We've got science museums asking for a humanoid figure that copies what a visitor does: you wave, it waves; you flex like a strong man, it flexes; you reach up or out with both hands, and so does it. It stands on a turntable on a stage and turns to face whoever is playing. It should also turn and lean its trunk, nod, and open and close its hands. The feet stay planted, so no walking. Visitors wear and hold nothing. We'd build ten a year, and the museum's own technicians keep each one running with hand tools, indoors, eight hours a day.

It should look a bit bigger than life, 1.8 to 2.2 m from soles to crown. Players stand anywhere in an 80 degree wedge in front, and the feet should turn with it across all of that. Shoulders need at least 50 degrees a second and elbows 80, or the copying looks dead. Each hand carries a 0.5 kg prop. If somebody hits the stop button the power goes, and nothing may drop. Everything, arms and sensors included, stays within 1.8 m of the stage's centre, because the barrier is there. The whole lot can weigh 250 kg at most. The turntable may be 1.25 m across and 60 mm high, no more.

The museum supplies the stage, barrier, computer and a cabinet under the deck with 24 V, a 40 A breaker and the stop relay. The stage frame takes six M10 screws from below on a 760 mm circle. The deck is open in the middle, but only a cable may come up there. We're a normal exhibit workshop with machining, sheet metal, welding, woodwork, several sorts of 3D printing, a paint booth and an electronics bench. Outside firms do casting, moulding, forming, gear cutting, grinding and plating.

# The design

**What the gestures ask of the joints**

The worst arm load is an arm held straight out with its prop. I estimate 4.8 kg for the upper arm with its elbow, 2.2 kg for the forearm and 0.4 kg for the hand. At 0.25, 0.47 and 0.73 m, with 0.5 kg at 0.70 m, the shoulder holds 9.81 × (1.20 + 1.03 + 0.29 + 0.35) = 28 N m. The elbow holds about 6.4 N m.

A hard pose for the waist is a 12 degree sideways lean with one arm out on that side and the other up. About 33 kg at 0.4 m gives 33 × 9.81 × 0.4 × sin 12° = 27 N m. With the arm's 28, that is 55 N m.

**Design decisions**

1. **Twenty-seven axes, none in the legs.** The base turns, the waist turns and leans, and the neck turns and nods. Each arm has six axes and each hand five fingers. Shoulder pitch runs to 150 degrees for an overhead wave. Shoulder roll starts at 10 degrees, because plumb arms would touch the thighs.

2. **A turntable inside 50 mm.** A spindle on two spaced bearings would reach into the cabinet's space. One crossed roller ring, 90 × 210 × 25, takes tilt by itself. The figure, about 67 kg, stands 90 mm behind the axis, so tilt is about 67 × 9.81 × 0.09 + 55 = 114 N m. Twice that over the 147.5 mm roller circle is 1.5 kN, and the turning weight adds about 1.3 kN, against 76.8 kN static. The steel discs are 1,100 × 10 and 900 × 12, about 75 and 60 kg. They are most of the mass, so they get no thicker.

3. **A sector drives the base.** An 18-tooth pinion runs on part of a 257-tooth wheel, module 2. A full wheel would have more than three times the teeth, for a 90 degree swing. The worm gear motor sits in the left boot and holds without power. Its 2 N m × 257/18 gives 28.6 N m, rated at 27. Rubber buffers meet pins 4 degrees past the range. A vane under half the swing tells the controller which way to look for zero.

4. **Strain wave modules for waist, shoulders and twists.** A small bus servo gives 2 N m, a fourteenth of the shoulder's need. A hollow strain wave reducer brings its own crossed roller bearing, so one 12 mm mount carries both reducer and motor. Assuming 60% efficiency:

| Axis | Reducer | Rated, N m | Load, N m |
|---|---|---|---|
| Waist lean | size 25, 160:1 | 67 | 55 |
| Waist turn, shoulders | size 20, 100:1 | 40 | 28 (shoulder) |
| Arm twist | size 17, 100:1 | 24 | 6.4 |
| Forearm twist | size 14, 100:1 | 7.8 | small |

 The shoulder motor gives 0.75 × 100 × 0.6 = 45 N m, so the reducer sets the limit. An 8 mm rod carries the output angle back through the hollow shaft to an absolute encoder, so arms need no homing after a stop.

5. **Brakes where a fall would hurt.** Waist and shoulder modules have 0.5 N m spring brakes on the motor side: 50 N m at a shoulder and 80 at the lean, before friction. Brakes at elbows and twists would lengthen every arm and load every shoulder, so I left them out there, which falls short of the brief.

6. **The elbow motor lies beside its reducer.** A size 17 module is 110 mm from output face to cap. Between two 8 mm fork plates that makes an elbow at least 126 mm wide. A flat motor above the joint, with a 2:1 belt to the reducer, keeps the fork at 98 mm. It gives 0.19 × 200 × 0.6 = 23 N m, rated at 21 after the belt. A ball bearing carries the fork's other side.

7. **A metal skeleton with a loose skin.** Two 60 × 4 steel tubes stand in the legs. Even the lean drive's 175 N m peak bends them to only 175,000 / (2 × 9,240) = 9.5 MPa. The screw holes lie front and back, where this sideways bending is least. Even three times as much would be 28 MPa, against a yield of 235. Above the waist, 6061-T6 plates and milled mounts are mostly placed by dowels, pilots and diamond pins. Shells carry no joint load.

8. **Printed shells.** The body has 31 differently shaped shells. Glass-fibre laminate or thermoforming would need a tool for each, for ten sets a year. PA12 powder printing needs none and prints ribs, ledges and screw posts in one piece. Most walls are 4 mm; the shoulder hoods have 3 mm and the waist cover 2.5 mm. The shin is longer than the printer's chamber and lies corner to corner in it.

9. **Hands and neck.** Wrist and neck carry under 2 N m, so here bus servos fit. Each finger has a 0.1 N m worm motor at its knuckle, which holds a grip without current. A link curls the outer segment, saving ten motors.

10. **Sensing from the deck.** A camera in the head would move whenever the trunk or head does. Two fixed depth cameras look straight out, 29 degrees to each side of the stage's middle. Each sees about 35 degrees either way, so their views first meet 1.62 × sin 29° / tan 6° = 7.5 m ahead, beyond their 4.5 m range. A player in the middle goes unseen. Before release a third camera must fill that gap, and the tilt that keeps raised hands in view must be worked out.

11. **Cables in open loops.** The encoder rods fill the hollow shafts. Power and CAN therefore leave the back through two rubber bushes and hang to the arms, clipped or tied before their plugs. The base socket turns on the turntable's axis, and the cabinet's lead takes the twist.

12. **Power.** All rated outputs at full speed come to about 420 W. At 60% that is 420 / 0.6 / 24 = 29 A, before motor losses. Peaks can exceed 40 A, so the controller slows all axes together. A brake resistor burns what sinking arms feed back.

**Making ten sets**

- Discs, spine, link, fork and side plates: laser cut, with pilots and seats milled or reamed afterward.
- Yokes, mounts, neck plate, cage top: milled aluminium.
- Motor housings, hubs, rods, bushes, stubs: turned; the elbow stub's bearing seat is ground.
- Sector and pinion: C45, hobbed.
- Legs: welded, then faced and drilled so both ends are true.
- Shells, caps, palms, fingers: printed PA12, painted or dyed black. Emblem lens and brow strip: resin.
- Camera boxes: folded sheet steel with welded ends.
- Bought: reducers, motor kits, brakes, servos, gear motors, bearings, belts, cameras, pins and fasteners.

**Building and servicing**

1. Build the turntable, then its drive on a slotted plate that sets the tooth play and lifts out whole.
2. Bolt on the legs, pelvis plate and waist turn; lay and clip their cables, then fit the leg and hip shells.
3. Add waist lean, spine plate, waist cover, distribution board and shoulder drives.
4. Fit the head, then each arm from the shoulder down. Cage and fork parts go on from the side, so nothing is forced into a closed frame.
5. Fit the chest front, plug in and clip the cables, set the zeros, close the back. Screw down the camera boxes last.

A joint cable changes with its cap in place, through a window over the plugs.

**Check against the brief**

- Height 1.8 to 2.2 m: met, 2.00 m.
- 80 degree wedge: met, 90 degrees.
- Gestures, with nothing worn or held: within the axis ranges, but not met in the middle of the wedge until the third camera is in; tracking quality to be tested.
- Shoulder 50 and elbow 80 deg/s: met by design at 60 and 90. The elbow motor then runs at its rated 3,000 rpm, and a shoulder motor at 1,000 rpm makes about 0.75 / 7.2 × 105 = 11 V of the 24.
- 0.5 kg a hand: met at the arm joints; finger grip to be tested.
- Nothing drops at a stop: not fully met. Waist, shoulders, base and fingers hold. Elbows, twists, wrists and head sink slowly against their gearing; that speed is to be tested. Before release, the elbow and twist drives must get spring brakes too, in arms made longer to hold them, and the wrist and neck servos must give way to ones that lock without power, with the clearances of arms and neck and the shoulder and waist loads worked out again. A stop with props in both hands must then show that nothing sinks.
- Within 1.8 m: met. Camera boxes reach 1.63 m and fingertips about 1.2 m.
- 250 kg: met, estimated at 220 kg: discs 135, figure 67, the rest 18.
- Turntable 1.25 m by 60 mm: met, 1.10 m by 50 mm.
- 24 V, 40 A: not shown yet. Rated loads take 29 A before motor losses, which must still be added; peaks rely on the controller's limit, to be tested.
- Stage screws and cable opening: met for the turntable. Each camera box needs its own cable hole and screws in the deck, which the museum has yet to be asked for.
- Eight hours a day: the life of finger motors, belts and moving cables is still to be worked out; wear and heat to be tested.
- Hand tools: partly met. Cables, shells and whole modules come off with them, but pressed bearings and bonded motors need a workshop. Changing some driver boards means taking their module's mount off first. Each figure therefore comes with built-up gear and motor halves for its joint modules, and built-up spares of its elbow drive, fingers, neck and base drive, all ready to bolt in, which raises its price.

The model doesn't have the changes for a stop yet: it still has elbow and twist drives without brakes, the shorter arms, and wrist and neck servos that don't lock without power.

Two more points stay open. At the worst waist turn and lean, a resting arm clears the body by an estimated 4 mm, to be tested. If play and bending add up to more, the arms must rest further out. Bent arms and turned hands are kept off the body by the controller alone; the drives must also be made to stop on contact.

design.py (build123d, millimetres) builds the pieces and their assembly, and ends with product, the parts list, where each made piece names the folder of its shop programs. Its other words: bodies: what moves as one, the first standing still; joins: how the copies of a body hold; joints: a tree, each at 0 in the pose drawn; loops: pins that close a linkage; couples: gears, screws, belts and cables; cables: drawn only; order: each copy with the way it comes from, and how far; show: about six seconds of the product at work; stands: false if it is held, hung or bolted down; mounted: what a wall, door or bench holds; yearly: how many are made in a year; spec: the ratings, loads, sizes and flows of such a product; drives: what moves each axis; tools: tool points with their payload. Part 1 of 5:

FILE: design.py
"""Motion-sensing humanoid exhibit: a figure on a turntable that copies a visitor's gestures."""

import math
from collections import defaultdict, namedtuple
from functools import cache

from build123d import *


UP = (Align.CENTER, Align.CENTER, Align.MIN)
DOWN = (Align.CENTER, Align.CENTER, Align.MAX)
CLEAR = {2: 2.4, 3: 3.4, 4: 4.5, 5: 5.5, 6: 6.6, 8: 9}  # clearance holes
SINK = {3: (6.5, 3.5), 4: (8, 4.5), 5: (10, 5.5)}  # counterbores: diameter, depth
LEAD_IN, FIT = 0.5, 0.04  # chamfers; the play of a pilot
DOWEL_D, DOWEL_L, DOWEL_IN, DOWEL_HOLE = 4, 12, 7, 4.02  # pressed so deep in one piece, and sliding in the other
DIAMOND_UNDER, DIAMOND_LAND = 0.03, 0.2  # the second pin of a pair is relieved toward the first: its head's undersize, its lands' share of the diameter
DIAMOND_SHANK, DIAMOND_TIGHT = {4: 5, 12: 16}, 0.012  # its shank, by its head: pressed in, and so thick that the piece on the head keeps it in
PAIR_SEATS = (DOWEL_D, DIAMOND_SHANK[DOWEL_D])
FORK_PLAY = 0.1  # on each side, where a printed piece slides into a fork or over a horn
CLIP_T, CLIP_W, CLIP_SCREW, CLIP_GAP = 1.2, 10, 8, 0.2  # nylon P-clips: band, from the cable to the screw, between the legs
BAND_T, BAND_W, BAND_BEND, BAND_SCREW, BAND_END = 0.8, 12, 1.5, 13.5, 19.5  # steel P-clips at the elbow motors, from the cable's middle
LINER_T, LINER_W, LINER_LIP, LINER_ARC = 1.5, 14.4, 0.8, 289  # their rubber
CLINCH = {4: (5.4, 7.9), 5: (6.4, 8.7)}  # clinch nuts: hole, body
TRUNK_D, LOOP_D, BRANCH_D, MOTOR_LEAD, SERVO_LEAD, LAMP_LEAD, FINGER_LEAD, CORES_D = 10, 12, 8, 6, 4.5, 3, 3, 4.5  # cables

# Skeleton. The deck is z = 0; the figure faces -y, and its left side is +x.
SOLE_Z = 50
FIGURE_Y = 90  # the figure's middle plane, behind the turntable's axis
LEAN_Z = 1290
SHOULDER_X, SHOULDER_Y, SHOULDER_Z = 240, 4, 1626
UPPER_ARM, FOREARM = 330, 290
NOD_Z = 1832
POST_D, POST_WALL, POST_HOLE = 60, 4, 6
POST_X, POST_Y, POST_SLANT = 275, -15, 9.5  # at the foot plate

REST_ROLL = 10  # the arms rest so far out: hanging straight, they clear hips and thighs at every turn and lean of the waist
TRUNK_POSE = {"waist turn": 14, "waist lean": 8, "neck turn": 4, "neck nod": 5}
ARM_POSE = {1: {"shoulder pitch": 12, "shoulder roll": 12, "arm twist": 3, "elbow": 104, "forearm twist": 0, "wrist": 0, "fingers": 8},
            -1: {"shoulder pitch": -4, "shoulder roll": 18, "arm twist": 0, "elbow": 10, "forearm twist": 0, "wrist": 10, "fingers": 12}}
RANGES = {"waist turn": (-30, 30), "waist lean": (-12, 12), "neck turn": (-60, 60), "neck nod": (-20, 25), "shoulder pitch": (-30, 150), "shoulder roll": (REST_ROLL, 100),
          "arm twist": (-70, 70), "elbow": (0, 115), "forearm twist": (-80, 80), "wrist": (-40, 40), "fingers": (0, 80)}

# Shells. A row is: height, x from, x to, y from, y to, fullness (2 is an ellipse), and the y of its widest line if that is off the middle.
WALL = 4
RELIEF, PROUD = 2.5, 3  # depth of the sunk panels, height of the raised ones
SEAM = 0.4
DOME = math.radians(85)  # the arc along which the sections of a domed skin are spaced
LEG = [(150, 216, 314, -92, 44, 2.6), (176, 215, 307, -74, 38, 2.6), (214, 210, 297, -62, 35, 2.5), (288, 194, 286, -60, 42, 2.4), (360, 161, 282, -70, 58, 2.4),
       (430, 143, 278, -77, 62, 2.4), (514, 139, 263, -80, 44, 2.4), (585, 134, 246, -88, 30, 2.4), (655, 107, 241, -100, 42, 2.4),
       (712, 90, 238, -110, 58, 2.4), (797, 62, 234, -124, 74, 2.4), (880, 39, 231, -133, 86, 2.4), (965, 24, 224, -132, 92, 2.4),
       (1050, 22, 211, -116, 92, 2.4), (1100, 30, 199, -103, 85, 2.4), (1132, 38, 190, -96, 78, 2.4)]
LEG_CUTS = {"shin": (150, 616), "knee": (560, 762), "thigh": (762, 1132)}  # knee and thigh are printed apart, bonded and filled
SHIN_TILT = (-39, -19)  # a shin is longer than the printer's chamber, and is turned so far about x and y to lie from corner to corner
LEG_SCREWS = {"boot": (130,), "shin": (250, 500), "knee": (635, 725), "thigh": (820, 990)}
THIGH_PANEL = [(132, 905), (158, 905), (186, 815), (193, 818), (186, 785), (170, 771), (148, 771), (134, 790), (130, 820)]
THIGH_ARCH = [(112, 830), (108, 960), (120, 1008), (150, 1024), (180, 1012), (194, 970), (204, 830), (198, 778), (172, 765), (140, 765), (122, 785)]
THIGH_GROOVE = [(138, 932), (142, 932), (140, 1000), (136, 1000)]
THIGH_SIDE = [(-66, 1030), (14, 1030), (12, 880), (-10, 822), (-42, 822), (-62, 880)]  # a raised plate on the outer side: y, z
THIGH_INNER = [(0, 930), (110, 930), (110, 775), (24, 775), (0, 830)]  # and one on the inner side, at the back
KNEE_SEAM = [(-110, 564), (-86, 571), (-72, 583), (-56, 598), (-36, 609), (-10, 610), (20, 600), (60, 576)]  # shin and knee part on a U: y, z
KNEE_STEP, KNEE_RIM = 7, (15, -34)  # the band is sunk and the cap and the shin's rim are raised so far; that rim's height and rear end
KNEE_OVAL = [(142, 733), (198, 733), (224, 668), (203, 604), (157, 604), (129, 668)]  # the raised field round the knee cap
KNEE_CAP = [(150, 722), (188, 722), (206, 676), (197, 616), (163, 616), (143, 676)]
KNEE_BAND = [(-140, 530), (-46, 530), (-46, 618), (-72, 666), (-96, 692), (-140, 692)]  # sunk, under and beside the cap: y, z
KNEE_PIVOT = (-36, 672, 30)  # a low button on each side: y, z, diameter
SHIN_PLATE = [(190, 517), (216, 517), (240, 440), (236, 380), (250, 280), (272, 180), (246, 180), (216, 290), (186, 380), (176, 440)]
CALF_PANEL = [(-52, 566), (-32, 574), (-24, 544), (-6, 526), (18, 470), (26, 405), (-24, 452)]  # on both sides: y, z
CALF_PLATE = [(14, 345), (90, 345), (90, 530), (2, 530), (28, 472), (36, 402)]  # raised, at the back
SHIN_PANEL = [(-38, 425), (-19, 388), (-24, 320), (-19, 158), (-42, 158), (-44, 300), (-52, 370)]
BOOT = [(50, 213, 337, -240, 77, 3.5, -20), (66, 212, 338, -240, 79, 3.5, -20), (84, 214, 336, -230, 78, 3.3, -20), (100, 217, 331, -208, 74, 3, -20),
        (112, 218, 326, -174, 68, 2.8, -21), (124, 218, 321, -132, 60, 2.7, -22), (136, 217, 317, -106, 52, 2.6, -23), (*LEG[0], -24)]
BOOT_PANEL = [(-168, 86), (-150, 99), (-110, 101), (-60, 94), (0, 96), (44, 102), (56, 86), (46, 67), (10, 71), (-70, 74), (-140, 71)]  # on both sides: y, z
BOOT_SOLE, BOOT_STRAP = (12, 2), ((232, 312), (-166, -150))  # the sole's edge: height, how far it stands out; the strap over the instep: its x and its y
BOOT_COLLAR = [(-88, 131), (-56, 124), (-22, 121), (2, 132), (22, 146), (80, 146), (80, 134), (27, 134), (8, 121), (-18, 109), (-58, 112), (-92, 120)]
TOE_CAP, HEEL_STUD = (50, -170), (34, 85, 16)  # width, rear edge; y, z, diameter
PELVIS = [(1000, -186, 186, -110, 94, 2.7), (1045, -208, 208, -120, 102, 2.7), (1088, -209, 209, -123, 104, 2.7), (1130, -202, 202, -124, 106, 2.6),
          (1168, -190, 190, -124, 107, 2.7), (1204, -171, 171, -119, 105, 2.8), (1236, -149, 149, -111, 100, 3)]
SHIELD = [(29, 1004), (52, 1090), (100, 1212), (112, 1240)]  # its left edge
SHIELD_FACE = [(24, 1010), (40, 1095), (82, 1212)]
HIP_EDGE = [(34, 1004), (66, 1048), (106, 1090), (146, 1115), (174, 1118), (196, 1105), (230, 1074)]  # the arch over a thigh
CROTCH = [(22, 936), (30, 1010)]  # the rear shield's tail, between the thighs
GIRDLE, GIRDLE_Z, GIRDLE_BACK = (104, 91, 2.2), (1222, 1318), 40  # the black waist cover: half width, front, fullness
GIRDLE_RIBS, GIRDLE_BAND = (40, 6, 1310), (1250, 1262)  # upright ribs beside its middle panel: x, width, top; a band from each to the side
PELVIS_TOP = [(-140, 1214), (-100, 1220), (-20, 1240)]  # dips at the front: y, z
PELVIS_DIP = [(20, 1240), (84, 1226), (140, 1226)]  # and at the back
RIBS = [(1288, -132, 132, -70, 102, 3), (1335, -156, 156, -86, 118, 3), (1400, -174, 174, -100, 132, 3), (1480, -186, 186, -108, 142, 3)]
RIB_TOP = [(0, 1372), (44, 1412), (112, 1424), (150, 1462), (176, 1474), (200, 1466)]
RIB_ARCH = [(0, 1338), (50, 1334), (88, 1316), (118, 1280)]
RIB_RIM = 16
RIB_PORT, RIB_STUD = (132, 1352, 44), 12
RIB_WING = [(24, 1342), (68, 1343), (116, 1378), (156, 1440), (146, 1438), (113, 1386), (66, 1351)]  # a rib under the vents
RIB_LUG = [(150, 1392), (158, 1390), (167, 1418), (159, 1420)]
RIB_TAB = [(6, 1341), (6, 1352), (3, 1361)]  # under the emblem
RIB_VENTS = [(62 + 13 * k, 1366 + 9 * k) for k in range(4)]
BREAST = [(1405, -140, 140, -94, 122, 3.4), (1445, -160, 160, -110, 132, 3.4), (1488, -172, 172, -130, 138, 3.4), (1560, -160, 160, -124, 138, 3.4),
          (1630, -152, 152, -104, 128, 3.4), (1680, -144, 144, -78, 106, 3.2), (1698, -128, 128, -63, 93, 3), (1711, -104, 104, -49, 78, 2.8), (1720, -72, 72, -34, 62, 2.6)]
BREAST_GAP = 14  # to the rib shell
BREAST_FACET = ((128, -116, 1488), (126, -66, 1690), (180, -42, 1488))  # three points of the bevel beside each breast
CHEST_SPLIT = 30
ARMHOLE = (10, 1613, 128, 142)  # y, z, width, height
COLLAR_VENT = [(46, 1690), (62, 1701), (88, 1694), (88, 1674), (68, 1648), (76, 1676), (73, 1684), (58, 1682)]
COLLAR_V = [(0, 1666), (28, 1682), (54, 1712), (44, 1714), (23, 1692), (0, 1679)]  # a raised V under the neck
BOSS_Z, BOSS_Y = 1586, -92
BOSS_STEPS = [(62, 86, 0, 34), (48, 62, -7, 38), (35, 44, -12, 41), (22, 27, -16, 44)]  # width, height, shift, front
BOSS_ARCH, BOSS_STUD = (4, 2), (12, -18, 48)  # a groove over each inner step: rise, depth; the stud: diameter, shift, front
BIB = [(12, 1458), (3, 1516), (30, 1546), (52, 1600), (66, 1656), (58, 1678), (40, 1686)]  # a sunk V under the collar, and its stem
EMBLEM_Z, EMBLEM_Y = 1412, -112
EMBLEM = [(0, -42), (34, -2), (36, 18), (20, 36)]
NECK_D, COLLAR_Z = 74, 1742
HEAD = [(1784, -20, 20, -96, -52, 2.2), (1796, -40, 40, -104, -10, 2.1), (1820, -58, 58, -106, 40, 2.1), (1860, -72, 72, -107, 70, 2.2),
        (1910, -83, 83, -109, 90, 2.3), (1955, -87, 87, -113, 96, 2.3), (1995, -79, 79, -101, 86, 2.2), (2025, -58, 58, -75, 62, 2.1),
        (2042, -33, 33, -45, 33, 2), (2050, -8, 8, -15, 3, 2)]
# Features of the face: x, z, half width, reach below, reach above, height
FACE = [(0, 1868, 11, 9, 32, 21), (14, 1864, 8, 7, 10, 8), (0, 1838, 21, 4.5, 7, 8), (0, 1824, 18, 6, 4.5, 8), (0, 1831, 26, 3, 3, -4),
        (0, 1798, 22, 12, 11, 5), (48, 1876, 20, 24, 12, 5), (0, 1950, 60, 6, 16, 4)]
EYE_SOCKETS = [(33, 1906, 21, 13, 14, -6)]
VISOR = [(0, 1933), (50, 1931), (95, 1926), (95, 1934), (50, 1939), (0, 1941)]  # the slim dark strip along the brow
EYE_X, EYE_Z, EYE_D, PUPIL_D, EYE_LAMP_D = 32, 1904, 24, 13, 18
EYE_Y, EYE_TURN, EYE_DEEP = -100, 16, 10
EAR = [(1856, 66, 78, 4, 16, 2), (1868, 66, 88, -4, 26, 2), (1896, 72, 96, -8, 36, 2), (1920, 76, 98, -6, 36, 2), (1930, 80, 92, 6, 26, 2)]
EAR_HOLLOW = (91, 14, 1901, 22, 36)  # x of its floor, y, z, width, height
BROW_SEAM = [(0, 2012), (34, 2009), (50, 1996), (56, 1952), (53.5, 1952), (47.5, 1994.5), (33, 2006.5), (0, 2009.5)]  # round the forehead's plate
THROAT = (84, -66, 62, 1846)  # width, y from, y to, top
SLEEVE, SLEEVE_PLATE = (1746, 1812), (44, 2, 1750, 1792)  # the plate on its front: width, height, z from, z to
NAPE_R, NAPE_T, NAPE_SPAN, NAPE_RIB_X = 58, 3, 110, 14  # the plate that flares behind the neck, on two ribs
HEAD_SPLIT = -12
# The cover over each shoulder. Its rows run back along the roll axis: y, z from, z to, x from, x to, fullness, x of the crown
HOOD = [(-49, -49, 49, -104, 47, 2.2, 0), (-42, -56, 56, -113, 53.5, 2.2, 0), (-26, -62, 62, -118, 59, 2.2, 0), (0, -65, 65, -120, 59.5, 2.2, 0),
        (34, -63, 63, -118, 59, 2.2, 0), (64, -57, 57, -106, 55, 2.2, 0), (82, -50, 50, -92, 49, 2.2, 0), (92, -44, 44, -80, 43, 2.2, 0)]
HOOD_T, HOOD_AIR = 3, 2  # its wall; its clearance round the link
HOOD_PLAN = [(-80, -60), (-80, 60), (-66, 100), (80, 100), (80, -60)]  # it ends at the chest: x, y
HOOD_HEM = [(-100, -36), (-20, -36), (20, -18), (80, -18)]  # its lower edge: x, z

# How the shells are held
BOSS_D, TAB_T, LEDGE_T = 16, 5, 8
SHELL_PILOT, SHELL_CLEAR, SHELL_HEAD, SMALL_PILOT = 3.8, 5.4, 10.5, 2.3  # for tapping screws 4.8 and 2.9
LEG_SEAT, LEG_SCREW = 34, 75  # from the post's middle to the screw's head; its length
HIP_TAB, SHIELD_TAB = (119, 24), (28, 59)
GIRDLE_SEAT, DRIVE_ROOM = 60, (62, 38, 1074)  # half the width over the waist yoke's flats; the thighs' notch for the waist drive: reach, half width, floor
BREAST_POSTS = [(x, z) for x in (-62, 62) for z in (1520, 1683)]
BACK_POSTS = [(x, z) for x in (-88, 88) for z in (1515, 1660)]
RIB_POSTS = [(-88, 1352), (-40, 1358), (40, 1358), (88, 1352)]
RIB_BACK_POSTS = [(-64, 1345), (64, 1345), (-88, 1385), (88, 1385)]
RIB_BACK_TOP = 1440
PORT_X, PORT_Z, PORT_Y, PORT_D, PORT_RIM, PORT_PITCH = 96, 1467, (114, 134), 44, 3, 12.5  # where the cable loops leave the back
FACE_SCREWS = [(-48, 1972), (48, 1972), (-52, 1866), (52, 1866)]
HOOD_SCREW, HOOD_BOSS = 24, 12  # degrees each side of the top; diameter
LENS_T, LAMP_Y = 6, -78
LAMP_SCREWS = [(-26, 1380), (26, 1380)]

# Turntable
LOWER_D, LOWER_T, UPPER_D, UPPER_T = 1100, 10, 900, 12
RING = dict(bore=90, outer=210, width=25, pitch=147.5, inner_pcd=112, outer_pcd=187, holes=12, sunk=8.6, chamfer=1.5)
RING_Z, RING_RELIEF, RING_LAND, MIDDLE_HOLE = 8.5, 1, 140, 76  # the inner ring's milled seat, the step down round it, the way to the socket
PILOT_SEAT, PILOT_TIGHT, PILOT_L = 84, 0.06, 8  # the pilot ring reaches so far into the lower disc, and as far into the bearing
SHIM_D, SHIM_BORE, SHIM_LIP, SHIM_SUNK, SHIM_WAY, SHIM_ROOM = 222, 158, 6, 1, 2, 1
SHIM_SPIGOT, SHIM_GROOVE = (170, 4.5), (150, 5)  # its spigot: diameter, height; the upper disc's groove for it: inner diameter, depth
SHIM_PLAY = 0.16  # of its lip and spigot; it shifts the pinion alike all along the swing, so the drive plate's slots take it out
MODULE, PINION_TEETH, WHEEL_TEETH, BACKLASH = 2, 18, 257, 0.15
CENTRES = MODULE * (PINION_TEETH + WHEEL_TEETH) / 2
SECTOR_T, SECTOR_IN, SECTOR_PCD, SECTOR_SPAN = 16, 220, 470, 109.2
BASE_MIDDLE, BASE_SWING = 25, 45  # the stage's middle line lies so far from the figure's heading
PINION_Z, PINION_FACE, PINION_HUB, PINION_COLLAR, PINION_BORE, PINION_SCREW = 13, 14, 19, (23, 1), 10, 28
PINION_BEARING, PINION_SEAT, SECTOR_DOWEL = (20, 32, 7), 31.98, (12, 24)  # the seat is bored N7
WORM_BOX, WORM_END, WORM_SUNK, WORM_HOLES = (40, 58, 36), 18, 3, [(x, y) for x in (-14, 14) for y in (10, -32)]
DRIVE_T, DRIVE_TAB, DRIVE_HOLE, DRIVE_BOLTS = 8, (84, 64), 44, [(x, y) for x in (-28, 28) for y in (-50, -70)]
DRIVE_BOSS, DRIVE_BORE, DRIVE_SLOT, KEY_HOLE, ANVIL_WAY = 40, 28, 1.5, 6, 26  # round the pinion's bearing and hub; the ways to its set screw, and for an anvil to the inner ring
SENSOR, SENSOR_AT, SENSOR_HOLE, SENSOR_AIR, SENSOR_NUT = (12, 50), (30, -92), 16, 4, (18, 6)  # the home sensor, M12 x 1, in the drive plate
VANE_W, VANE_T, VANE_SINK = 26, 10, 13.5
STOP_R, STOP_AT, STOP_OVER, STOP_PIN = 315, 195, 4, (16, 32)  # the stops lie so many degrees beyond the range
DOG, DOG_SCREW, BUFFER, BUFFER_Z = (40, 36, 20), 12, (20, 15, 10), 11  # a buffer: diameter, height, stud
FOOT_T, FOOT_W, FOOT_Y, FOOT_BOLTS = 12, 104, (-126, 56), [(x, y) for x in (-37, 37) for y in (-110, 40)]
POST_SEAT, FOOT_STOCK, HIP_STOCK = (62, 1.5), 15, 12  # the recesses that place a post; its plates before they are faced
SOCKET, SOCKET_PITCH, SOCKET_FLANGE = (36, 30, 22), 48, 3
WAY_W, WAY_DEEP, WAY_L, TRUNK_HOLE, BASE_CLIP = 12, 8.5, 160, 36, 200  # the trunk cable's groove, hole and clip under the upper disc
BOLT_DOWN = (6, 760)  # M10 threads for screws from under the stage: number, circle

# Joint modules. z runs from the reducer's seat toward its output.
Size = namedtuple("Size", "flange flange_t pcd flange_n flange_m body depth out_z out_d out_pcd out_n out_m in_z in_d in_pcd shaft motor stack winding gap rotor can brake")
SIZES = {25: Size(115, 9, 102, 12, 4, 90, 27.5, 21, 76, 57, 12, 4, 33.5, 42, 35.5, 35, 85, 13, 5.5, 63, 51, 97, 25),
         20: Size(95, 8, 84, 12, 3, 74, 25.5, 19, 62, 46, 8, 4, 31.5, 34, 27.5, 26, 70, 10, 5, 51, 40, 82, 25),
         17: Size(84, 7, 74, 12, 3, 64, 28.5, 20, 54, 40, 12, 3, 35.5, 32, 25.5, 24, 60, 10, 4.5, 43, 33, 72, 0),
         14: Size(74, 7, 64, 8, 3, 54, 26, 19, 45, 34, 8, 3, 32.5, 27, 20.5, 18, 50, 8, 4, 35, 26, 62, 0)}
Rating = namedtuple("Rating", "ratio rated peak torque amps")  # the reducer's N m; the motor's steady N m and its current
RATINGS = {25: Rating(160, 67, 176, 1.4, 9.2), 20: Rating(100, 40, 82, 0.75, 7.2), 17: Rating(100, 24, 54, 0.5, 5.5), 14: Rating(100, 7.8, 28, 0.25, 3.4)}
EFFICIENCY, DRIVER_AMPS = 0.6, (10, 12)  # of a reducer with its seals; a driver's steady and peak current
FLANGE_START, FLANGE_SCREW, INPUT_SCREWS, THREAD_DEPTH = 15, {3: 25, 4: 30}, 6, 1.5  # a reducer's threads are 1.5 diameters deep
MOUNT_T, PILOT = 12, 2
HUB_L, HUB_SOCKET, HUB_BORE, STUB_D, STUB_FLAT, STUB_L, STUB_FLAT_L = 21, 2.5, 9, 12, 5.5, 25, 15
CAN_FLANGE, CAN_ROOM, CAN_WALL, CAN_STEP = 16, 26, 6, 3
HALL_T, ROTOR_EXTRA = 2.5, 4  # the Hall board on the rear winding; the rotor reaches under it
BRAKE_D, BOARD_PCD, DRIVER_D, BOARD_T = 46, 40, 56, 1.6
SPACER_L, PILLAR_L = 6, 10  # hexagon standoffs under a board, and between it and its cover
STANDOFF_AF, UNDERCUT_D, UNDERCUT = 5.5, 2.35, 1 / 8  # the undercut takes this share of the stud
STANDOFFS = {"Standoff M3x6": (SPACER_L, 6, 4.5), "Short standoff M3x6": (SPACER_L, 3, 4.5), "Standoff M3x10": (PILLAR_L, 5, 6)}  # length, stud, depth of thread
CAP_ROOM, CAP_WALL, CAP_GRIP, CAP_PORT, DRIVER_PLUG = 13, 2, 12.4, 30, (-22, 7.1)
TIE_X, TIE_SLOT, LATCH_WINDOW, LATCH_W, LATCH_CORNER = 39.5, (5.6, 1.8), (-33, -15), 26, 4  # for ties 4.8 wide
TONGUE_END, TONGUE_T, TONGUE_RAMP, CAP_CHEEK, CAP_BOSS = 46, 5, (-16, -24), 5, 12  # the tongue bridges two cheeks, which run down the skirt beside the port
LEAD_ANGLE, LEAD_SLOT, LEAD_HOLE = 60, (20.5, 7), 13  # where the motor's leads pass the board: radius, width; the housing's hole passes their plugs
ROD_D, ROD_HOLE, ROD_IN, ROD_JOURNAL, ROD_THREAD, ROD_SINK = 8, 6, 5, (7.85, 14), 11, 9  # the journal leaves room for its bush, whose bore closes when pressed in and when warm
MAGNET, MAGNET_POCKET, SENSOR_GAP = (6, 3), (6.05, 2.5), 2.5
BUSH_D, BUSH_L, BUSH_RIM = 14, 5, (17, 1)
ADAPTER_D, ADAPTER_T, SPIGOT_D, SPIGOT_L = 84, 10, 20, 3
# A yoke's foot reaches "height" before its seat and a heel behind it. Its screws, from the pilot of its flange, stand on both sides of the upright.
Yoke = namedtuple("Yoke", "r reach back height flange screws pin")
YOKES = {25: Yoke(62, 70, 37, 70, 114, [(25, 25), (-18, 33), (-44, 25)], (4, 36)), 20: Yoke(52, 64, 27, 60, ADAPTER_D, [(25, 25), (-8, 35), (-35.5, 0)], (9, 35))}
YOKE_FOOT, YOKE_HEEL = 10, 15

# Frame
PELVIS_Z = LEAN_Z - YOKES[25].reach - ADAPTER_T - SIZES[20].out_z
PELVIS_PLATE = (256, 140)
HIP_T, HIP_PLATE, HIP_Y, HIP_HOLE = 10, (72, 108), 43, 36
PELVIS_CLIP = 60  # the trunk cable and the waist's pass the pelvis plate's rear edge so far from its middle
SPINE_Y, SPINE_T = YOKES[25].back + SIZES[25].out_z - PILOT, 10
MOUNT_R, MOUNT_X = SPINE_Y - SHOULDER_Y, SHOULDER_X - YOKES[20].reach - ADAPTER_T - SIZES[20].out_z
MOUNT_SCREW, MOUNT_FOOT, MOUNT_ROWS = 42, (42, 22), (6, 34)  # a shoulder mount stands on a foot, with two rows of screws
NECK_PLATE_Z, NECK_PLATE_W, NECK_PLATE_Y, NECK_SCREW_X = 1680, 80, -32, 26
SPINE = [(22, 1244), (52, 1272), (102, 1336), (102, 1540), (MOUNT_X, 1574), (MOUNT_X, 1678), (76, 1692)]
SPINE_WINDOW = (1590, 84, 110)  # z, width, height
MAIN_BOARD, MAIN_BOARD_Z, BOARD_EDGE = (110, 100), 1455, 4.5
MAIN_TRUNK, MAIN_PITCH, ARM_BRANCHES = 30, 14.5, ("shoulder", "elbow", "hand")  # plugs of the distribution board, as seen from behind: x, y and the way that the mouth looks
MAIN_PLUGS = {**{f"{side} {branch}": (-s * MAIN_BOARD[0] / 2, 12 + MAIN_PITCH * (1 - k), 90 + 90 * s) for s, side in ((1, "left"), (-1, "right")) for k, branch in enumerate(ARM_BRANCHES)},
              **{branch: (18 * (1 - k), MAIN_BOARD[1] / 2, 90) for k, branch in enumerate(("pitch", "neck", "lamp"))}, "waist": (-MAIN_TRUNK, -MAIN_BOARD[1] / 2, -90)}
SPINE_CLIP_Z = 1370  # the trunk cable and the waist's are clipped to the spine plate's back, under their plugs
DUMP_PLUG, DUMP, DUMP_Z = (-34, MAIN_BOARD[1] / 2, 90), (50, 29, 15.5), 1480  # the brake resistor, on the spine plate's front
DUMP_PITCH = (39.7, 21.4)  # of its two holes: the standard 50 W case, MIL-PRF-18546 style RE75
DUMP_HOLES = [(side * DUMP_PITCH[0] / 2, side * DUMP_PITCH[1] / 2) for side in (-1, 1)]
PEG_D, PEG_BACK, TRUNK_PEG = 3, 4.58, 8.6  # pegs of Micro-Fit and Mega-Fit plugs, from their mouths
PHASE_PLUG, HALL_PLUG, BRAKE_PLUG = (6.5, -7), (0, 22), (18.4, 10.2)
LAMP_PLUGS = [(18, 28), (-18, 28)]

# Bus servos and neck
SERVO_W, SERVO_L, SERVO_Z, SERVO_END, HORN_D, HORN_Z, HORN_PCD = 33.5, 58.5, 22, 13.75, 24, 26, 14
SERVO_HOLES = [(x, y) for x in (-13, 13) for y in (22, 40)]
NECK_BEARING, NECK_WAYS, NECK_WAY_D = (25, 37, 7), [(20, -20), (-20, -20)], 7
POST_NECK_D, POST_HEAD_D, POST_HEAD_Z, POST_BORE, POST_FLOOR = 28, 56, (1745, 1765), 20.5, 6
COLLAR_SCREW_X, CHEEK_W, CHEEK_SCREW_Y, CHEEK_SCREW_Z, THIN = 27, 36, 9, 1755, 3
HEAD_PLATE_HOLES = [(-26, 54), (-26, 80)]

# Upper arm, from the shoulder down
CAGE_Y, CAGE_W, CAGE_T = 44, 70, 5
LINK_HEAD, LINK_NECK, LINK_T, LINK_RING, LINK_SEAM = 80, 56, 8, (32, 60, 1.5), (54, 2, 1)
TOP_Z, TOP_T, TOP_W, TOP_SCREW, TOP_HOLE = 62, 10, 86, 22, 46
TWIST_Z, TWIST_D, TWIST_SCREW = 175, 100, 18
HEAD_T, SIDE_X, SIDE_T, SIDE_W, SIDE_SCREW = 14, 30, 6, 64, 25
BARREL_SEAT, BELT_SLOT = 23, (40, 18)
BELT_PITCH, BELT_TEETH, BELT_W, BELT_X, BELT_CENTRES = 3, (20, 40), 9, -19, 74.4  # HTD 3M, 240 long
PULLEY_T, GROOVE = 12, (1.25, 0.9, 12, 0.3)  # an HTD 3M groove: depth, root radius, flank angle, tip radius
MOTOR_W, MOTOR_L, MOTOR_PITCH, MOTOR_SPACER, MOTOR_SHAFT = 57, 39, 47.14, 20, 6
ELBOW_BEARING, STUB_COLLAR = (15, 28, 7), (18, 5.5)
STUB_SEAT, STUB_GROOVE, STUB_END = 15.005, (14.3, 1.1), 2  # ground k5; the groove of a circlip DIN 471 15 x 1, and the land beyond it
CIRCLIP_T, CIRCLIP_BACK, CIRCLIP_LUG, CIRCLIP_GAP, CIRCLIP_HOLE = 1, 2.2, (3.4, 3.6), 3.3, 1.7
MOTOR_SOCKET, MOTOR_CLIP, CLIP_EAR = 20, 60, 9  # the elbow motor's cables, up and back from its middle to their clips; the plate round a clip's screw
IDLE_SEAT, SIDE_DOWEL, FORK_DOWEL = 28.02, 12, 7  # the outer ring floats in its seat

# Forearm, from the elbow down
FORK_X, FORK_T, FORK_HEAD, FORK_W, FORK_SCREW = 41, 8, 66, 46, 16
FORK_WINDOW = (77, 22, 62)  # middle, width, height
ROLL_Z, ROLL_D, ROLL_FLAT = 133, 94, 37.5
GUARD, GUARD_T, GUARD_WINDOW, GUARD_SCREW = [(28, -133), (35, -104), (35, -60)], 2, (88, 34, 32), 13  # the plate before the twist motor: its edge; its window's middle, width, height
CUFF_D, CUFF_T, CUFF_LIP, CUFF_W, CUFF_SCREW = 64, 18, 4, 52, 12
RUNGS = (180, 234)
LADDER_WINDOWS = [(207, 38, 42), (257, 14, 22)]  # middle, width, height
HAND_BOARD, HAND_PLUG, HAND_CASE, HAND_PORT = (34, 64), 6, (42, 70, 21), 26
LADDER_TOP, LADDER_CLIP, REAR_WINDOW = 62, 221, (198, 38, 24)  # its width at the cuff; the screw of the hand cable's clip on the rear plate, and the window over it

# Hand: the finger runs down from its knuckle and curls toward -x
KNUCKLES = [(-33, -114), (-11, -118), (11, -114), (33, -106)]
THUMB = (-68, -70, 40)  # y, z, angle
PALM = [(32, -23), (47, -48), (47, -90), (22, -97), (-22, -101), (-46, -98), (-46, -66), (-50, -66), (-68, -50), (-46, -23)]
PALM_X, PALM_FLOOR, COVER_X, COVER_T = -10, 4, 8, 7
PALM_POSTS, PALM_PORT = [(34, -48), (-10, -50)], (12, -44, 14)
PROXIMAL, MIDDLE, THUMB_MIDDLE, TIP, TIP_BEND = 45, 28, 18, 24, 20
FINGER_HALF, FINGER_T, TONGUE_HALF, CRANK = 8.4, 15, 3.4, 5.5
LEVER_W, LEVER_HOLES, FINGER_SHAFT, FINGER_FLAT = 7, (14, 20.5), 3, 1
BASE_SCREW_Z, BASE_PEG_Z, BASE_PEG_D, FINGER_MOTOR_HOLES = 42, 24, 5, [(-3.5, 11), (3.5, 11)]
STUD_D, PIN_D, PIN_L, FINGER_LINK_T = 2, 3, 16, 1.2

# Camera boxes: x along the front, y from the front back
BOX, BOX_T, BOX_RADIUS, BOX_SPREAD = (324, 170, 154), 2, 1620, 29
BOX_ANGLES = (BASE_MIDDLE - BOX_SPREAD, BASE_MIDDLE + BOX_SPREAD)
BOX_NOSE = 10  # the outer radius of the top's front edge
WINDOW, WINDOW_Z, PANE_LAP = (262, 36), 118, 7
CAMERA_EYES = [(-90, 22), (112, 14)]  # its colour lens and its lamp look through holes in the pane: x, diameter
SLOTS, SLOT_PITCH, SLOT_W, SLOT_Z = (22, 27, 30, 31, 31, 30, 27, 22), 16, 4, 34
CAMERA, STAND_W, STAND_Y, STAND_LIP, STAND_SCREW = (249, 66, 43, 24), 120, (20, 120), 28, (40, 17)
GROMMET, GROMMET_Y = (25, 19, 31), 96  # hole, bore, rim


def mirrored(half):
    """A closed outline from its left half."""
    return [*half, *[(-x, z) for x, z in reversed(half) if x]]


def prism(plane, points, start, end, radius=0):
    """An outline on a plane, drawn out from start to end along its normal."""
    with BuildPart() as bar:
        with BuildSketch(plane.offset(start)) as outline:
            with BuildLine():
                Polyline(*points, close=True)
            make_face()
            if radius:
                fillet(outline.vertices(), radius)
        extrude(amount=end - start, dir=plane.z_dir)
    return bar.part


def curved(plane, curve, corners=(), start=-400, end=400):
    """A smooth line on a plane, closed in itself or over straight corners, and drawn out along its normal."""
    with BuildPart() as bar:
        with BuildSketch(plane.offset(start)):
            with BuildLine():
                Spline(*curve, periodic=not corners)
                if corners:
                    Polyline(curve[-1], *corners, curve[0])
            make_face()
        extrude(amount=end - start, dir=plane.z_dir)
    return bar.part


def from_front(points, depth, radius=0):
    """An outline (x, z), drawn from far ahead back to y = depth."""
    return prism(Plane.XZ, points, -depth, 300, radius)


def from_side(points, start=-400, end=400, radius=0):
    """An outline (y, z), drawn across x."""
    return prism(Plane.YZ, points, start, end, radius)


def rod(a, b, d):
    a, b = Vector(a), Vector(b)
    return Solid.make_cylinder(d / 2, (b - a).length, Plane(a, z_dir=b - a))


def slab(x=(-500, 500), y=(-500, 500), z=(0, 2200)):
    return Solid.make_box(x[1] - x[0], y[1] - y[0], z[1] - z[0], Plane((x[0], y[0], z[0])))


def row_at(rows, z):
    """The row at any height, on curves that pass through the given rows and never overshoot them."""
    rates = [[(v - u) / (b[0] - a[0]) for u, v in zip(a, b)] for a, b in zip(rows, rows[1:])]
    slopes = [rates[0], *([2 * p * q / (p + q) if p * q > 0 else 0 for p, q in zip(a, b)] for a, b in zip(rates, rates[1:])), rates[-1]]
    k = max(0, min(sum(r[0] <= z for r in rows) - 1, len(rows) - 2))
    h = rows[k + 1][0] - rows[k][0]
    t = (z - rows[k][0]) / h
    return [(1 + 2 * t) * (1 - t) ** 2 * a + t * (1 - t) ** 2 * h * p + t * t * (3 - 2 * t) * b + t * t * (t - 1) * h * q
            for a, b, p, q in zip(rows[k], rows[k + 1], slopes[k], slopes[k + 1])]


def skin(rows, inset=0, span=None, step=26, features=(), domed=False):
    """A smooth upright solid through rows, or the one that lies inset within it. Under a domed top the sections close up."""
    low, high = span or (rows[0][0], rows[-1][0])
    count, around, sections = max(round((high - low) / step), 4), 52 if features else 32 if len(rows[0]) > 6 else 20, []
    for k in range(count + 1):
        z = low + (high - low) * (math.sin(DOME * k / count) / math.sin(DOME) if domed else k / count)
        row, above = row_at(rows, z), row_at(rows, z + 1)
        x0, x1, y0, y1 = (row[i] + inset * math.hypot(1, above[i] - row[i]) * (1 if i % 2 else -1) for i in range(1, 5))
        points, middle = [], row[6] if len(row) > 6 else (y0 + y1) / 2
        for j in range(around):  # from the middle of the back; closer together on a face
            turn = 2 * math.pi * j / around
            turn += 0.6 * math.sin(turn) * bool(features)
            r = (abs(math.sin(turn)) ** row[5] + abs(math.cos(turn)) ** row[5]) ** (-1 / row[5])
            x, y = (x0 + x1 + (x1 - x0) * r * math.sin(turn)) / 2, middle + (y1 - middle if math.cos(turn) > 0 else middle - y0) * r * math.cos(turn)
            if math.cos(turn) < 0:
                y -= sum(h * math.exp(-((abs(x) - fx) / w) ** 2 - ((z - fz) / (over if z > fz else under)) ** 2) for fx, fz, w, under, over, h in features)
            points.append((x, y, z))
        sections.append(Wire([Edge.make_spline(points, periodic=True, parameters=list(range(around + 1)))]))
    return Solid.make_loft(sections)


def post_x(z):
    return POST_X - (z - SOLE_Z - FOOT_T) * math.tan(math.radians(POST_SLANT))


def boot_body():
    """The left shoe, and the room in it."""
    low, high, step = BOOT[0][0], BOOT[-1][0], 7
    (sole, welt), (y, z, d), (wide, back) = BOOT_SOLE, HEEL_STUD, TOE_CAP
    proud, sunk, room = (skin(BOOT, depth, (low - 1, high + 1), step) for depth in (-welt, RELIEF - 0.5, WALL))
    with BuildPart() as boot:
        add(skin(BOOT, step=step))
        add(curved(Plane.YZ, BOOT_PANEL) - rod((-400, y, z), (400, y, z), d) - sunk, mode=Mode.SUBTRACT)
        add(proud & (slab(z=(low, low + sole)) + slab((POST_X - wide / 2, POST_X + wide / 2), (-300, back), (low, high))))
        add(proud & slab(*BOOT_STRAP, (low + sole, high)))
        add(proud & from_side(BOOT_COLLAR, radius=4))
    return boot.part, room


def leg_skin(part, inset):
    """The skin that lies inset within a part of the leg, and reaches past both its ends."""
    low, high = LEG_CUTS[part]
    return skin(LEG, inset, (low - 1, high + 1))


def over_knee_seam(rise):
    """All that lies over the seam between shin and knee, raised so far."""
    return curved(Plane.YZ, [(y, z + rise) for y, z in KNEE_SEAM], [(200, 800), (-200, 800)])


def shin_body():
    """The left shin, whose rim cups the knee, and the room in it."""
    proud, sunk, rim = leg_skin("shin", -PROUD), leg_skin("shin", RELIEF), over_knee_seam(-KNEE_RIM[0]) - slab(y=(KNEE_RIM[1], 500))
    with BuildPart() as shin:
        add(skin(LEG, 0, (LEG_CUTS["shin"][0] + SEAM, LEG_CUTS["shin"][1])))
        add(proud & from_front(SHIN_PLATE, -30, 8))
        add(proud & from_side(CALF_PLATE, radius=4))
        for panel in (CALF_PANEL, SHIN_PANEL):
            add(from_side(panel, radius=2) - sunk, mode=Mode.SUBTRACT)
        add(leg_skin("shin", -KNEE_STEP) & rim)
        add(over_knee_seam(0), mode=Mode.SUBTRACT)
    return shin.part, leg_skin("shin", WALL) - (rim - leg_skin("shin", KNEE_STEP + PROUD))


def knee_body():
    """The left knee, and the room in it; the room is set further in behind the sunk band."""
    proud, (y, z, d) = leg_skin("knee", -PROUD), KNEE_PIVOT
    behind = slab(y=(-500, KNEE_BAND[1][0] + WALL), z=(0, KNEE_BAND[-1][1] + WALL))
    with BuildPart() as knee:
        add(skin(LEG, 0, LEG_CUTS["knee"]))
        add(from_side(KNEE_BAND, radius=12) - leg_skin("knee", KNEE_STEP), mode=Mode.SUBTRACT)
        add(proud & from_front(KNEE_OVAL, -40, 26))
        add(leg_skin("knee", -KNEE_STEP) & from_front(KNEE_CAP, -44, 17))
        add(proud & rod((0, y, z), (400, y, z), d))
        add(over_knee_seam(2 * SEAM), mode=Mode.INTERSECT)
    return knee.part, leg_skin("knee", WALL) - (behind - leg_skin("knee", KNEE_STEP + PROUD))


def thigh_body():
    """The left thigh, and the room in it."""
    proud, (reach, half, floor) = leg_skin("thigh", -PROUD), DRIVE_ROOM
    with BuildPart() as thigh:
        add(skin(LEG, 0, LEG_CUTS["thigh"]))
        add(proud & (from_front(THIGH_ARCH, -40, 10) - from_front(THIGH_GROOVE, 0)))
        add(proud & from_side(THIGH_SIDE, 180, radius=8))
        add(proud & from_side(THIGH_INNER, 0, 120, radius=8))
        add(from_front(THIGH_PANEL, -40, 2) - leg_skin("thigh", RELIEF), mode=Mode.SUBTRACT)
        add(slab((0, reach), (-half, half), (floor, PELVIS_Z)), mode=Mode.SUBTRACT)
    return thigh.part, leg_skin("thigh", WALL)


@cache
def leg_shell(part):
    """The left boot, shin, knee or thigh in one, with the saddles that grip the post."""
    outer, room = {"boot": boot_body, "shin": shin_body, "knee": knee_body, "thigh": thigh_body}[part]()
    with BuildPart() as shell:
        add(outer)
        spots = [(post_x(z), z) for z in LEG_SCREWS[part]]
        add(room.cut(*[rod((x, -300, z), (x, 300, z), BOSS_D) for x, z in spots]), mode=Mode.SUBTRACT)
        add(rod((post_x(0), POST_Y, 0), (post_x(1200), POST_Y, 1200), POST_D), mode=Mode.SUBTRACT)
        for x, z in spots:
            add(rod((x, POST_Y + LEG_SEAT, z), (x, 300, z), SHELL_HEAD), mode=Mode.SUBTRACT)
            add(rod((x, POST_Y, z), (x, POST_Y + LEG_SEAT, z), SHELL_CLEAR), mode=Mode.SUBTRACT)
            add(rod((x, POST_Y, z), (x, POST_Y + LEG_SEAT - LEG_SCREW - 1.5, z), SHELL_PILOT), mode=Mode.SUBTRACT)
    return shell.part


def in_chamber(part, side):
    """How a leg's shell is turned to be printed."""
    return Rot(SHIN_TILT[0], side * SHIN_TILT[1], 0) if part == "shin" else Location()


def make_leg_half(part, front, side):
    """Boot, shin, knee or thigh: its front or back half, left (1) or right (-1)."""
    whole = leg_shell(part)
    with BuildPart() as half:
        add(in_chamber(part, 1) * whole)
        add(in_chamber(part, 1) * slab(y=(-400, POST_Y - SEAM / 2) if front else (POST_Y + SEAM / 2, 400)), mode=Mode.INTERSECT)
        if side < 0:
            mirror(about=Plane.YZ, mode=Mode.REPLACE)
    return half.part


@cache
def pelvis_shell():
    top = PELVIS[-1][0]
    with BuildPart() as shell:
        add(skin(PELVIS))
        add(skin(PELVIS, -5, (1002, top - 2)) & from_front(mirrored(SHIELD_FACE), -60, 6))
        add(skin(PELVIS, WALL, (PELVIS[0][0] - 1, top + 1)), mode=Mode.SUBTRACT)
        add([from_side([*PELVIS_TOP, (-140, 1240)]), from_side([*PELVIS_DIP, (140, 1240)])], mode=Mode.SUBTRACT)
        add(slab(z=(980, HIP_EDGE[0][1])), mode=Mode.SUBTRACT)
        for side in (1, -1):
            add(curved(Plane.XZ, [(side * x, z) for x, z in HIP_EDGE], [(side * HIP_EDGE[k][0], 980) for k in (-1, 0)]), mode=Mode.SUBTRACT)
    return shell.part


def pelvis_tab(x, y):
    """A ledge that lies on the pelvis plate."""
    return slab(x, y, (PELVIS_Z, PELVIS_Z + LEDGE_T)) & skin(PELVIS, WALL / 2, (PELVIS_Z - 20, PELVIS_Z + 25))


def make_hip_shell(side):
    whole = pelvis_shell()
    beside = prism(Plane.XZ, [(SHIELD[0][0] + SEAM, 980), *[(x + SEAM, z) for x, z in SHIELD], (300, 1240), (300, 980)], -300, 300)
    with BuildPart() as shell:
        add(whole & beside)
        add(pelvis_tab((HIP_TAB[0] - 9, 300), (-HIP_TAB[1] - 9, HIP_TAB[1] + 9)))
        with Locations(*[(HIP_TAB[0], y, PELVIS_Z) for y in (-HIP_TAB[1], HIP_TAB[1])]):
            Hole(CLEAR[5] / 2, LEDGE_T + 1)
        if side < 0:
            mirror(about=Plane.YZ, mode=Mode.REPLACE)
    return shell.part


def make_shield(way):
    """The front (-1) or rear (1) plate between the hip shells."""
    whole = pelvis_shell()
    between = prism(Plane.XZ, mirrored([(SHIELD[0][0], 980), *SHIELD]), 0, -300 * way)
    x, y = SHIELD_TAB
    with BuildPart() as shell:
        add(whole & between)
        add(pelvis_tab((-x - 9, x + 9), sorted((way * (y - 8), way * 300))))
        with Locations((x, way * y, PELVIS_Z), (-x, way * y, PELVIS_Z)):
            Hole(CLEAR[5] / 2, LEDGE_T + 1)
        if way > 0:
            add(prism(Plane.XZ, mirrored(CROTCH), -PELVIS[0][4] - 1, WALL - PELVIS[0][4], 4))
    return shell.part


def make_girdle():
    """Hides the lean drive, and turns with it."""
    (half, front, fullness), (low, high), z = GIRDLE, GIRDLE_Z, LEAN_Z
    rows, y = [(level, -half, half, -front, front, fullness) for level in GIRDLE_Z], YOKES[25].back - MOUNT_T / 2
    with BuildPart() as girdle:
        add(skin(rows))
        for side in (1, -1):
            x, width, top = GIRDLE_RIBS
            rib = [(x, low + 4), (x + width, low + 4), (x + width, GIRDLE_BAND[0]), (200, GIRDLE_BAND[0]), (200, GIRDLE_BAND[1]), (x + width, GIRDLE_BAND[1]), (x + width, top), (x, top)]
            add(skin(rows, -2, (low - 1, high + 1)) & from_front([(side * u, v) for u, v in rib], 0))
        add(skin(rows, 2.5, (low - 1, high + 1)).cut(*[rod((side * GIRDLE_SEAT, y, z), (side * 200, y, z), 12) for side in (1, -1)]), mode=Mode.SUBTRACT)
        add(slab(y=(GIRDLE_BACK, 200)), mode=Mode.SUBTRACT)
        add(rod((-200, y, z), (200, y, z), CLEAR[4]), mode=Mode.SUBTRACT)
        add([rod((side * (GIRDLE_SEAT + TAB_T), y, z), (side * 200, y, z), SINK[4][0]) for side in (1, -1)], mode=Mode.SUBTRACT)
    return girdle.part


def chest_posts(spots, front, inner):
    """Posts from a chest shell to the spine plate."""
    ends = (SPINE_Y, -300) if front else (SPINE_Y + SPINE_T, 300)
    return [rod((x, ends[0], z), (x, ends[1], z), BOSS_D) & inner for x, z in spots]


def chest_holes(spots, front):
    if front:
        return [rod((x, SPINE_Y, z), (x, SPINE_Y - 14, z), SHELL_PILOT) for x, z in spots]
    y = SPINE_Y + SPINE_T
    return [tool for x, z in spots for tool in (rod((x, y, z), (x, 300, z), CLEAR[5]), rod((x, y + TAB_T, z), (x, 300, z), SHELL_HEAD))]


def emblem_outline(grow):
    return mirrored([(x * (1 + grow / 34), EMBLEM_Z + z * (1 + grow / 34)) for x, z in EMBLEM])


@cache
def breast_body(inset=0):
    """The chest as a solid, or the one that lies inset within it and under its round shoulders."""
    rows = [(z - inset * (z > NECK_PLATE_Z), x0 + inset, x1 - inset, y0 + inset, y1 - inset, fullness) for z, x0, x1, y0, y1, fullness in BREAST]
    with BuildPart() as body:
        add(skin(rows, span=(rows[0][0] - bool(inset), rows[-1][0]), step=9, domed=True))
        for side in (1, -1):
            a, b, c = (Vector(side * x, y, z) for x, y, z in BREAST_FACET)
            split(bisect_by=Plane(a, z_dir=(c - a).cross(b - a) * side).offset(-inset), keep=Keep.BOTTOM)
    return body.part


def chest_boss():
    """Nested ovals, with an arched groove over each inner one and a stud on the last."""
    (rise, depth), (stud, stud_shift, stud_front), floor = BOSS_ARCH, BOSS_STUD, 0
    with BuildPart() as boss:
        for width, height, shift, front in BOSS_STEPS:
            if floor:
                with BuildSketch(Plane.XZ.offset(floor - BOSS_Y)):
                    with Locations((0, BOSS_Z + shift + rise)):
                        Ellipse(width / 2, height / 2)
                extrude(amount=-depth, mode=Mode.SUBTRACT)
            with BuildSketch(Plane.XZ.offset(-BOSS_Y)):
                with Locations((0, BOSS_Z + shift)):
                    Ellipse(width / 2, height / 2)
            extrude(amount=front)
            floor = front
        with BuildSketch(Plane.XZ.offset(-BOSS_Y)):
            with Locations((0, BOSS_Z + stud_shift)):
                Circle(stud / 2)
        extrude(amount=stud_front)
        fillet(boss.faces().sort_by(Axis.Y)[0].edges(), PROUD)
    return boss.part


@cache
def breast_shell():
    with BuildPart() as shell:
        add(breast_body())
        add(from_front(mirrored(BIB), -50) - breast_body(RELIEF), mode=Mode.SUBTRACT)
        add(chest_boss())
        add(breast_body(-PROUD) & from_front(mirrored(COLLAR_V), -30))
        add(breast_body(WALL), mode=Mode.SUBTRACT)
        for side in (1, -1):
            add(from_front([(side * x, z) for x, z in COLLAR_VENT], -30, 1.5), mode=Mode.SUBTRACT)
        y, z, width, height = ARMHOLE
        for start in (MOUNT_X - 19, -MOUNT_X - 81):
            with BuildSketch(Plane.YZ.offset(start)):
                with Locations((y, z)):
                    RectangleRounded(width, height, 2 * WALL)
            extrude(amount=100, mode=Mode.SUBTRACT)
        edge = [(x, z + BREAST_GAP) for x, z in RIB_TOP]
        add(from_front(mirrored([*edge, (edge[-1][0], 1300)]), CHEST_SPLIT), mode=Mode.SUBTRACT)
        add(from_front(emblem_outline(8), -40, 6), mode=Mode.SUBTRACT)
        add(rod((0, 6, 1660), (0, 6, 1740), NECK_D + 24), mode=Mode.SUBTRACT)
    return shell.part

def make_breast(front):
    """The breast plate, or the upper back."""
    spots = BREAST_POSTS if front else BACK_POSTS
    whole, posts = breast_shell(), chest_posts(spots, front, breast_body(WALL / 2))
    with BuildPart() as shell:
        add(whole & slab(y=(-300, CHEST_SPLIT - SEAM) if front else (CHEST_SPLIT + SEAM, 300)))
        add(posts)
        add(chest_holes(spots, front), mode=Mode.SUBTRACT)
        if not front:
            for x in (-PORT_X, PORT_X):
                add(rod((x, PORT_Y[0], PORT_Z), (x, PORT_Y[1], PORT_Z), PORT_D + 2 * WALL))
                add(rod((x, 80, PORT_Z), (x, 300, PORT_Z), PORT_D), mode=Mode.SUBTRACT)
    return shell.part


def make_rib_front():
    span = (RIBS[0][0] - 1, RIBS[-1][0] + 1)
    rim = [(x, z + 4) for x, z in RIB_TOP] + [(x, z - RIB_RIM) for x, z in RIB_TOP[::-1]]
    band = [*rim, *[(-x, z) for x, z in rim[-2:0:-1]]]
    x, z, d = RIB_PORT
    with BuildPart() as shell:
        add(skin(RIBS))
        add(skin(RIBS, -5, span) & from_front(band, CHEST_SPLIT))
        for side in (1, -1):
            add(skin(RIBS, -4, span) & rod((side * (x - 40), 0, z), (side * (x + 40), -140, z), d))
            port, stud = (rod((side * (x - 40), 0, z), (side * (x + 40), -140, z), across) for across in (d - 14, RIB_STUD))
            add(port - stud - skin(RIBS, RELIEF, span), mode=Mode.SUBTRACT)
            for outline in (RIB_WING, RIB_LUG):
                add(skin(RIBS, -PROUD, span) & from_front([(side * u, v) for u, v in outline], 0))
        add(skin(RIBS, -PROUD, span) & from_front(mirrored(RIB_TAB), 0, 2))
        add(skin(RIBS, WALL, span), mode=Mode.SUBTRACT)
        add(slab(y=(CHEST_SPLIT - SEAM, 300)), mode=Mode.SUBTRACT)
        add(from_front(mirrored([*RIB_TOP, (RIB_TOP[-1][0], 1500)]), 100), mode=Mode.SUBTRACT)
        add(from_front(mirrored([*RIB_ARCH, (RIB_ARCH[-1][0], 1270)]), 0), mode=Mode.SUBTRACT)
        with BuildSketch(Plane.XZ):
            for side in (1, -1):
                with Locations(*[(side * x, z) for x, z in RIB_VENTS]):
                    SlotOverall(22, 5, rotation=-side * 35)
        extrude(amount=200, mode=Mode.SUBTRACT)
        add(prism(Plane.XZ, emblem_outline(5), -LAMP_Y, -EMBLEM_Y, 6))  # bezel
        add([rod((x, LAMP_Y, z), (x, -200, z), 9) & skin(RIBS, WALL / 2, span) for x, z in LAMP_SCREWS])
        add(from_front(emblem_outline(0), EMBLEM_Y + LENS_T, 4), mode=Mode.SUBTRACT)
        add(from_front(emblem_outline(-3), 0, 3), mode=Mode.SUBTRACT)
        add([rod((x, LAMP_Y, z), (x, LAMP_Y - 9, z), SMALL_PILOT) for x, z in LAMP_SCREWS], mode=Mode.SUBTRACT)
        add(chest_posts(RIB_POSTS, True, skin(RIBS, WALL / 2, span)))
        add(chest_holes(RIB_POSTS, True), mode=Mode.SUBTRACT)
    return shell.part


def make_rib_back():
    span = (RIBS[0][0] - 1, RIBS[-1][0] + 1)
    with BuildPart() as shell:
        add(skin(RIBS, 0, (RIBS[0][0], RIB_BACK_TOP)))
        add(skin(RIBS, WALL, span), mode=Mode.SUBTRACT)
        add(slab(y=(-300, CHEST_SPLIT + SEAM)), mode=Mode.SUBTRACT)
        add(chest_posts(RIB_BACK_POSTS, False, skin(RIBS, WALL / 2, span)))
        add(chest_holes(RIB_BACK_POSTS, False), mode=Mode.SUBTRACT)
    return shell.part


def make_emblem_lens():
    with BuildPart() as lens:
        add(prism(Plane.XZ, emblem_outline(-0.3), -EMBLEM_Y - LENS_T, -EMBLEM_Y + 4, 4))
        chamfer(lens.faces().sort_by(Axis.Y)[0].edges(), 3)
    return lens.part


def eye_place(side):
    """The middle of an eye's face, z outward."""
    return Pos(side * EYE_X, EYE_Y, EYE_Z) * Rot(0, 0, side * EYE_TURN) * Rot(90, 0, 0)


def eye_bores():
    return [eye_place(side) * Pos(0, 0, -EYE_DEEP) * Solid.make_cylinder(EYE_D / 2, 40) for side in (1, -1)]


@cache
def head_shell():
    top = HEAD[-1][0]
    room, core = skin(HEAD, WALL, (HEAD[0][0] + 8, top - 7), 8, EYE_SOCKETS), skin(HEAD, WALL / 2, (1830, 2010), 12)
    with BuildPart() as shell:
        add(skin(HEAD, step=4.5, features=FACE + EYE_SOCKETS))
        for side in (1, -1):
            add(skin([(z, *sorted((side * x0, side * x1)), y0, y1, n) for z, x0, x1, y0, y1, n in EAR], step=8))
            with BuildSketch(Plane.YZ.offset(side * EAR_HOLLOW[0])):
                with Locations(EAR_HOLLOW[1:3]):
                    Ellipse(EAR_HOLLOW[3] / 2, EAR_HOLLOW[4] / 2)
            extrude(amount=side * 20, mode=Mode.SUBTRACT)
        seam = [*BROW_SEAM, *[(-x, z) for x, z in BROW_SEAM[-2:0:-1]]]
        add(from_front(seam, -30) - skin(HEAD, 1.2, (1940, 2024), 12), mode=Mode.SUBTRACT)
        add(from_front(mirrored(VISOR), HEAD_SPLIT + 2) - skin(HEAD, RELIEF, (1860, 1970), 12), mode=Mode.SUBTRACT)
        sockets = [eye_place(side) * Pos(0, 0, -EYE_DEEP - 3) * Solid.make_cylinder(EYE_D / 2 + 3, 30) for side in (1, -1)]
        add(room.cut(*[rod((x, -200, z), (x, 200, z), BOSS_D) for x, z in FACE_SCREWS], *sockets), mode=Mode.SUBTRACT)
        add(eye_bores(), mode=Mode.SUBTRACT)
        add([eye_place(side) * Pos(0, 0, -EYE_DEEP - 5) * Solid.make_cylinder(EYE_LAMP_D / 2 + 0.5, 9) for side in (1, -1)], mode=Mode.SUBTRACT)
        with BuildSketch(Plane.XY.offset(THROAT[3])):  # room for the neck as the head nods
            with Locations((0, (THROAT[1] + THROAT[2]) / 2)):
                RectangleRounded(THROAT[0], THROAT[2] - THROAT[1], THROAT[0] / 2 - 6)
        extrude(amount=-80, mode=Mode.SUBTRACT)
        for x, z in FACE_SCREWS:
            add([rod((x, HEAD_SPLIT - 15, z), (x, HEAD_SPLIT, z), SHELL_PILOT), rod((x, HEAD_SPLIT, z), (x, 200, z), SHELL_CLEAR),
                 rod((x, HEAD_SPLIT + 10, z), (x, 200, z), SHELL_HEAD)], mode=Mode.SUBTRACT)
    return shell.part, core


def make_face_shell():
    whole, _ = head_shell()
    with BuildPart() as face:
        add(whole & slab(y=(-300, HEAD_SPLIT)))
    return face.part


def make_skull():
    """Its tongue slides between the head plates until two ribs meet their edges."""
    whole, core = head_shell()
    (y, first), (_, second), half = *HEAD_PLATE_HOLES, HORN_Z - FORK_PLAY
    with BuildPart() as skull:
        add(whole & slab(y=(HEAD_SPLIT, 300)))
        tongue = prism(Plane.XY, mirrored([(half - 1, y - 8), (half, y - 5), (half, 300)]), NOD_Z + first - 8, NOD_Z + second + 8) & core
        add(tongue - slab((5 - HORN_Z, HORN_Z - 5), (HEAD_SPLIT, 70)))
        add(slab((-HORN_Z - THIN, HORN_Z + THIN), (y + 9 + FORK_PLAY, HEAD_SPLIT), (NOD_Z + first + 10, NOD_Z + second)))
        add([rod((-40, y, NOD_Z + z), (40, y, NOD_Z + z), SHELL_PILOT) for y, z in HEAD_PLATE_HOLES], mode=Mode.SUBTRACT)
    return skull.part


def make_visor():
    band = [(x - 0.5 * (x > 90), z + (0.5 if k < len(VISOR) / 2 else -0.5)) for k, (x, z) in enumerate(VISOR)]
    with BuildPart() as visor:
        add(skin(HEAD, -1, (1860, 1970), 12) & from_front(mirrored(band), HEAD_SPLIT - 1))
        add(skin(HEAD, RELIEF - 0.2, (1859, 1971), 12), mode=Mode.SUBTRACT)
        add(eye_bores(), mode=Mode.SUBTRACT)
    return visor.part


def make_eye():
    with BuildPart() as eye:
        Cylinder(EYE_D / 2 - 0.15, EYE_DEEP, align=DOWN)
        Hole(PUPIL_D / 2)
        fillet(eye.faces().sort_by(Axis.Z)[-1].edges(), 2)
    return eye.part


def make_collar():
    with BuildPart() as collar:
        Cylinder(NECK_D / 2, COLLAR_Z - NECK_PLATE_Z - MOUNT_T, align=UP)
        with Locations((0, 0, TAB_T)):
            Cylinder(NECK_D / 2 - 3, 100, align=UP, mode=Mode.SUBTRACT)
        Hole(NECK_BEARING[1] / 2 - 1.5)  # its rim keeps the bearing's outer ring in
        with GridLocations(2 * COLLAR_SCREW_X, 1, 2, 1):
            Hole(CLEAR[3] / 2)
        with Locations(*NECK_WAYS):
            Hole(NECK_WAY_D / 2)
    return collar.part


def make_neck_sleeve():
    low, high = SLEEVE
    with BuildPart() as sleeve:
        neck, start = NECK_D / 2, Rot(0, 0, 90 - NAPE_SPAN / 2)
        revolve(start * section([(NAPE_R - NAPE_T, low), (NAPE_R, low), (neck, high), (neck - NAPE_T, high)]), Axis.Z, NAPE_SPAN)
        flare = Solid.make_cone(NAPE_R - NAPE_T / 2, neck - NAPE_T / 2, high - low, Plane.XY.offset(low))
        add([flare & slab((x - NAPE_T / 2, x + NAPE_T / 2), (0, NAPE_R)) for x in (-NAPE_RIB_X, NAPE_RIB_X)])
        with Locations((0, 0, low)):
            Cylinder(NECK_D / 2 - 1, high - low, align=UP)
            width, proud, *span = SLEEVE_PLATE
            add(Solid.make_cylinder(NECK_D / 2 - 1 + proud, high - low) & slab((-width / 2, width / 2), (-NECK_D, 0), [z - low for z in span]))
            Hole(NECK_D / 2 - 3.5)
        with BuildSketch(Plane.XY.offset(low)):  # pads that bear on the post
            Circle(NECK_D / 2 - 2)
            Circle(POST_HEAD_D / 2, mode=Mode.SUBTRACT)
            Rectangle(14, NECK_D, mode=Mode.INTERSECT)
        extrude(amount=18)
        with Locations(Plane((0, 0, CHEEK_SCREW_Z), z_dir=(0, 1, 0))):
            Cylinder(CLEAR[4] / 2, 50, align=UP, mode=Mode.SUBTRACT)
            with Locations((0, 0, POST_HEAD_D / 2 + 4)):
                Cylinder(SINK[4][0] / 2, NAPE_R, align=UP, mode=Mode.SUBTRACT)
    return sleeve.part


def circle_of(pcd, count, start=0):
    return [(pcd / 2 * math.cos(a), pcd / 2 * math.sin(a)) for a in (math.radians(start + 360 * k / count) for k in range(count))]


def section(points):
    """A half section (radius, z), to revolve about z."""
    with BuildSketch(Plane.XZ) as half:
        with BuildLine():
            Polyline(*points, close=True)
        make_face()
    return half.sketch
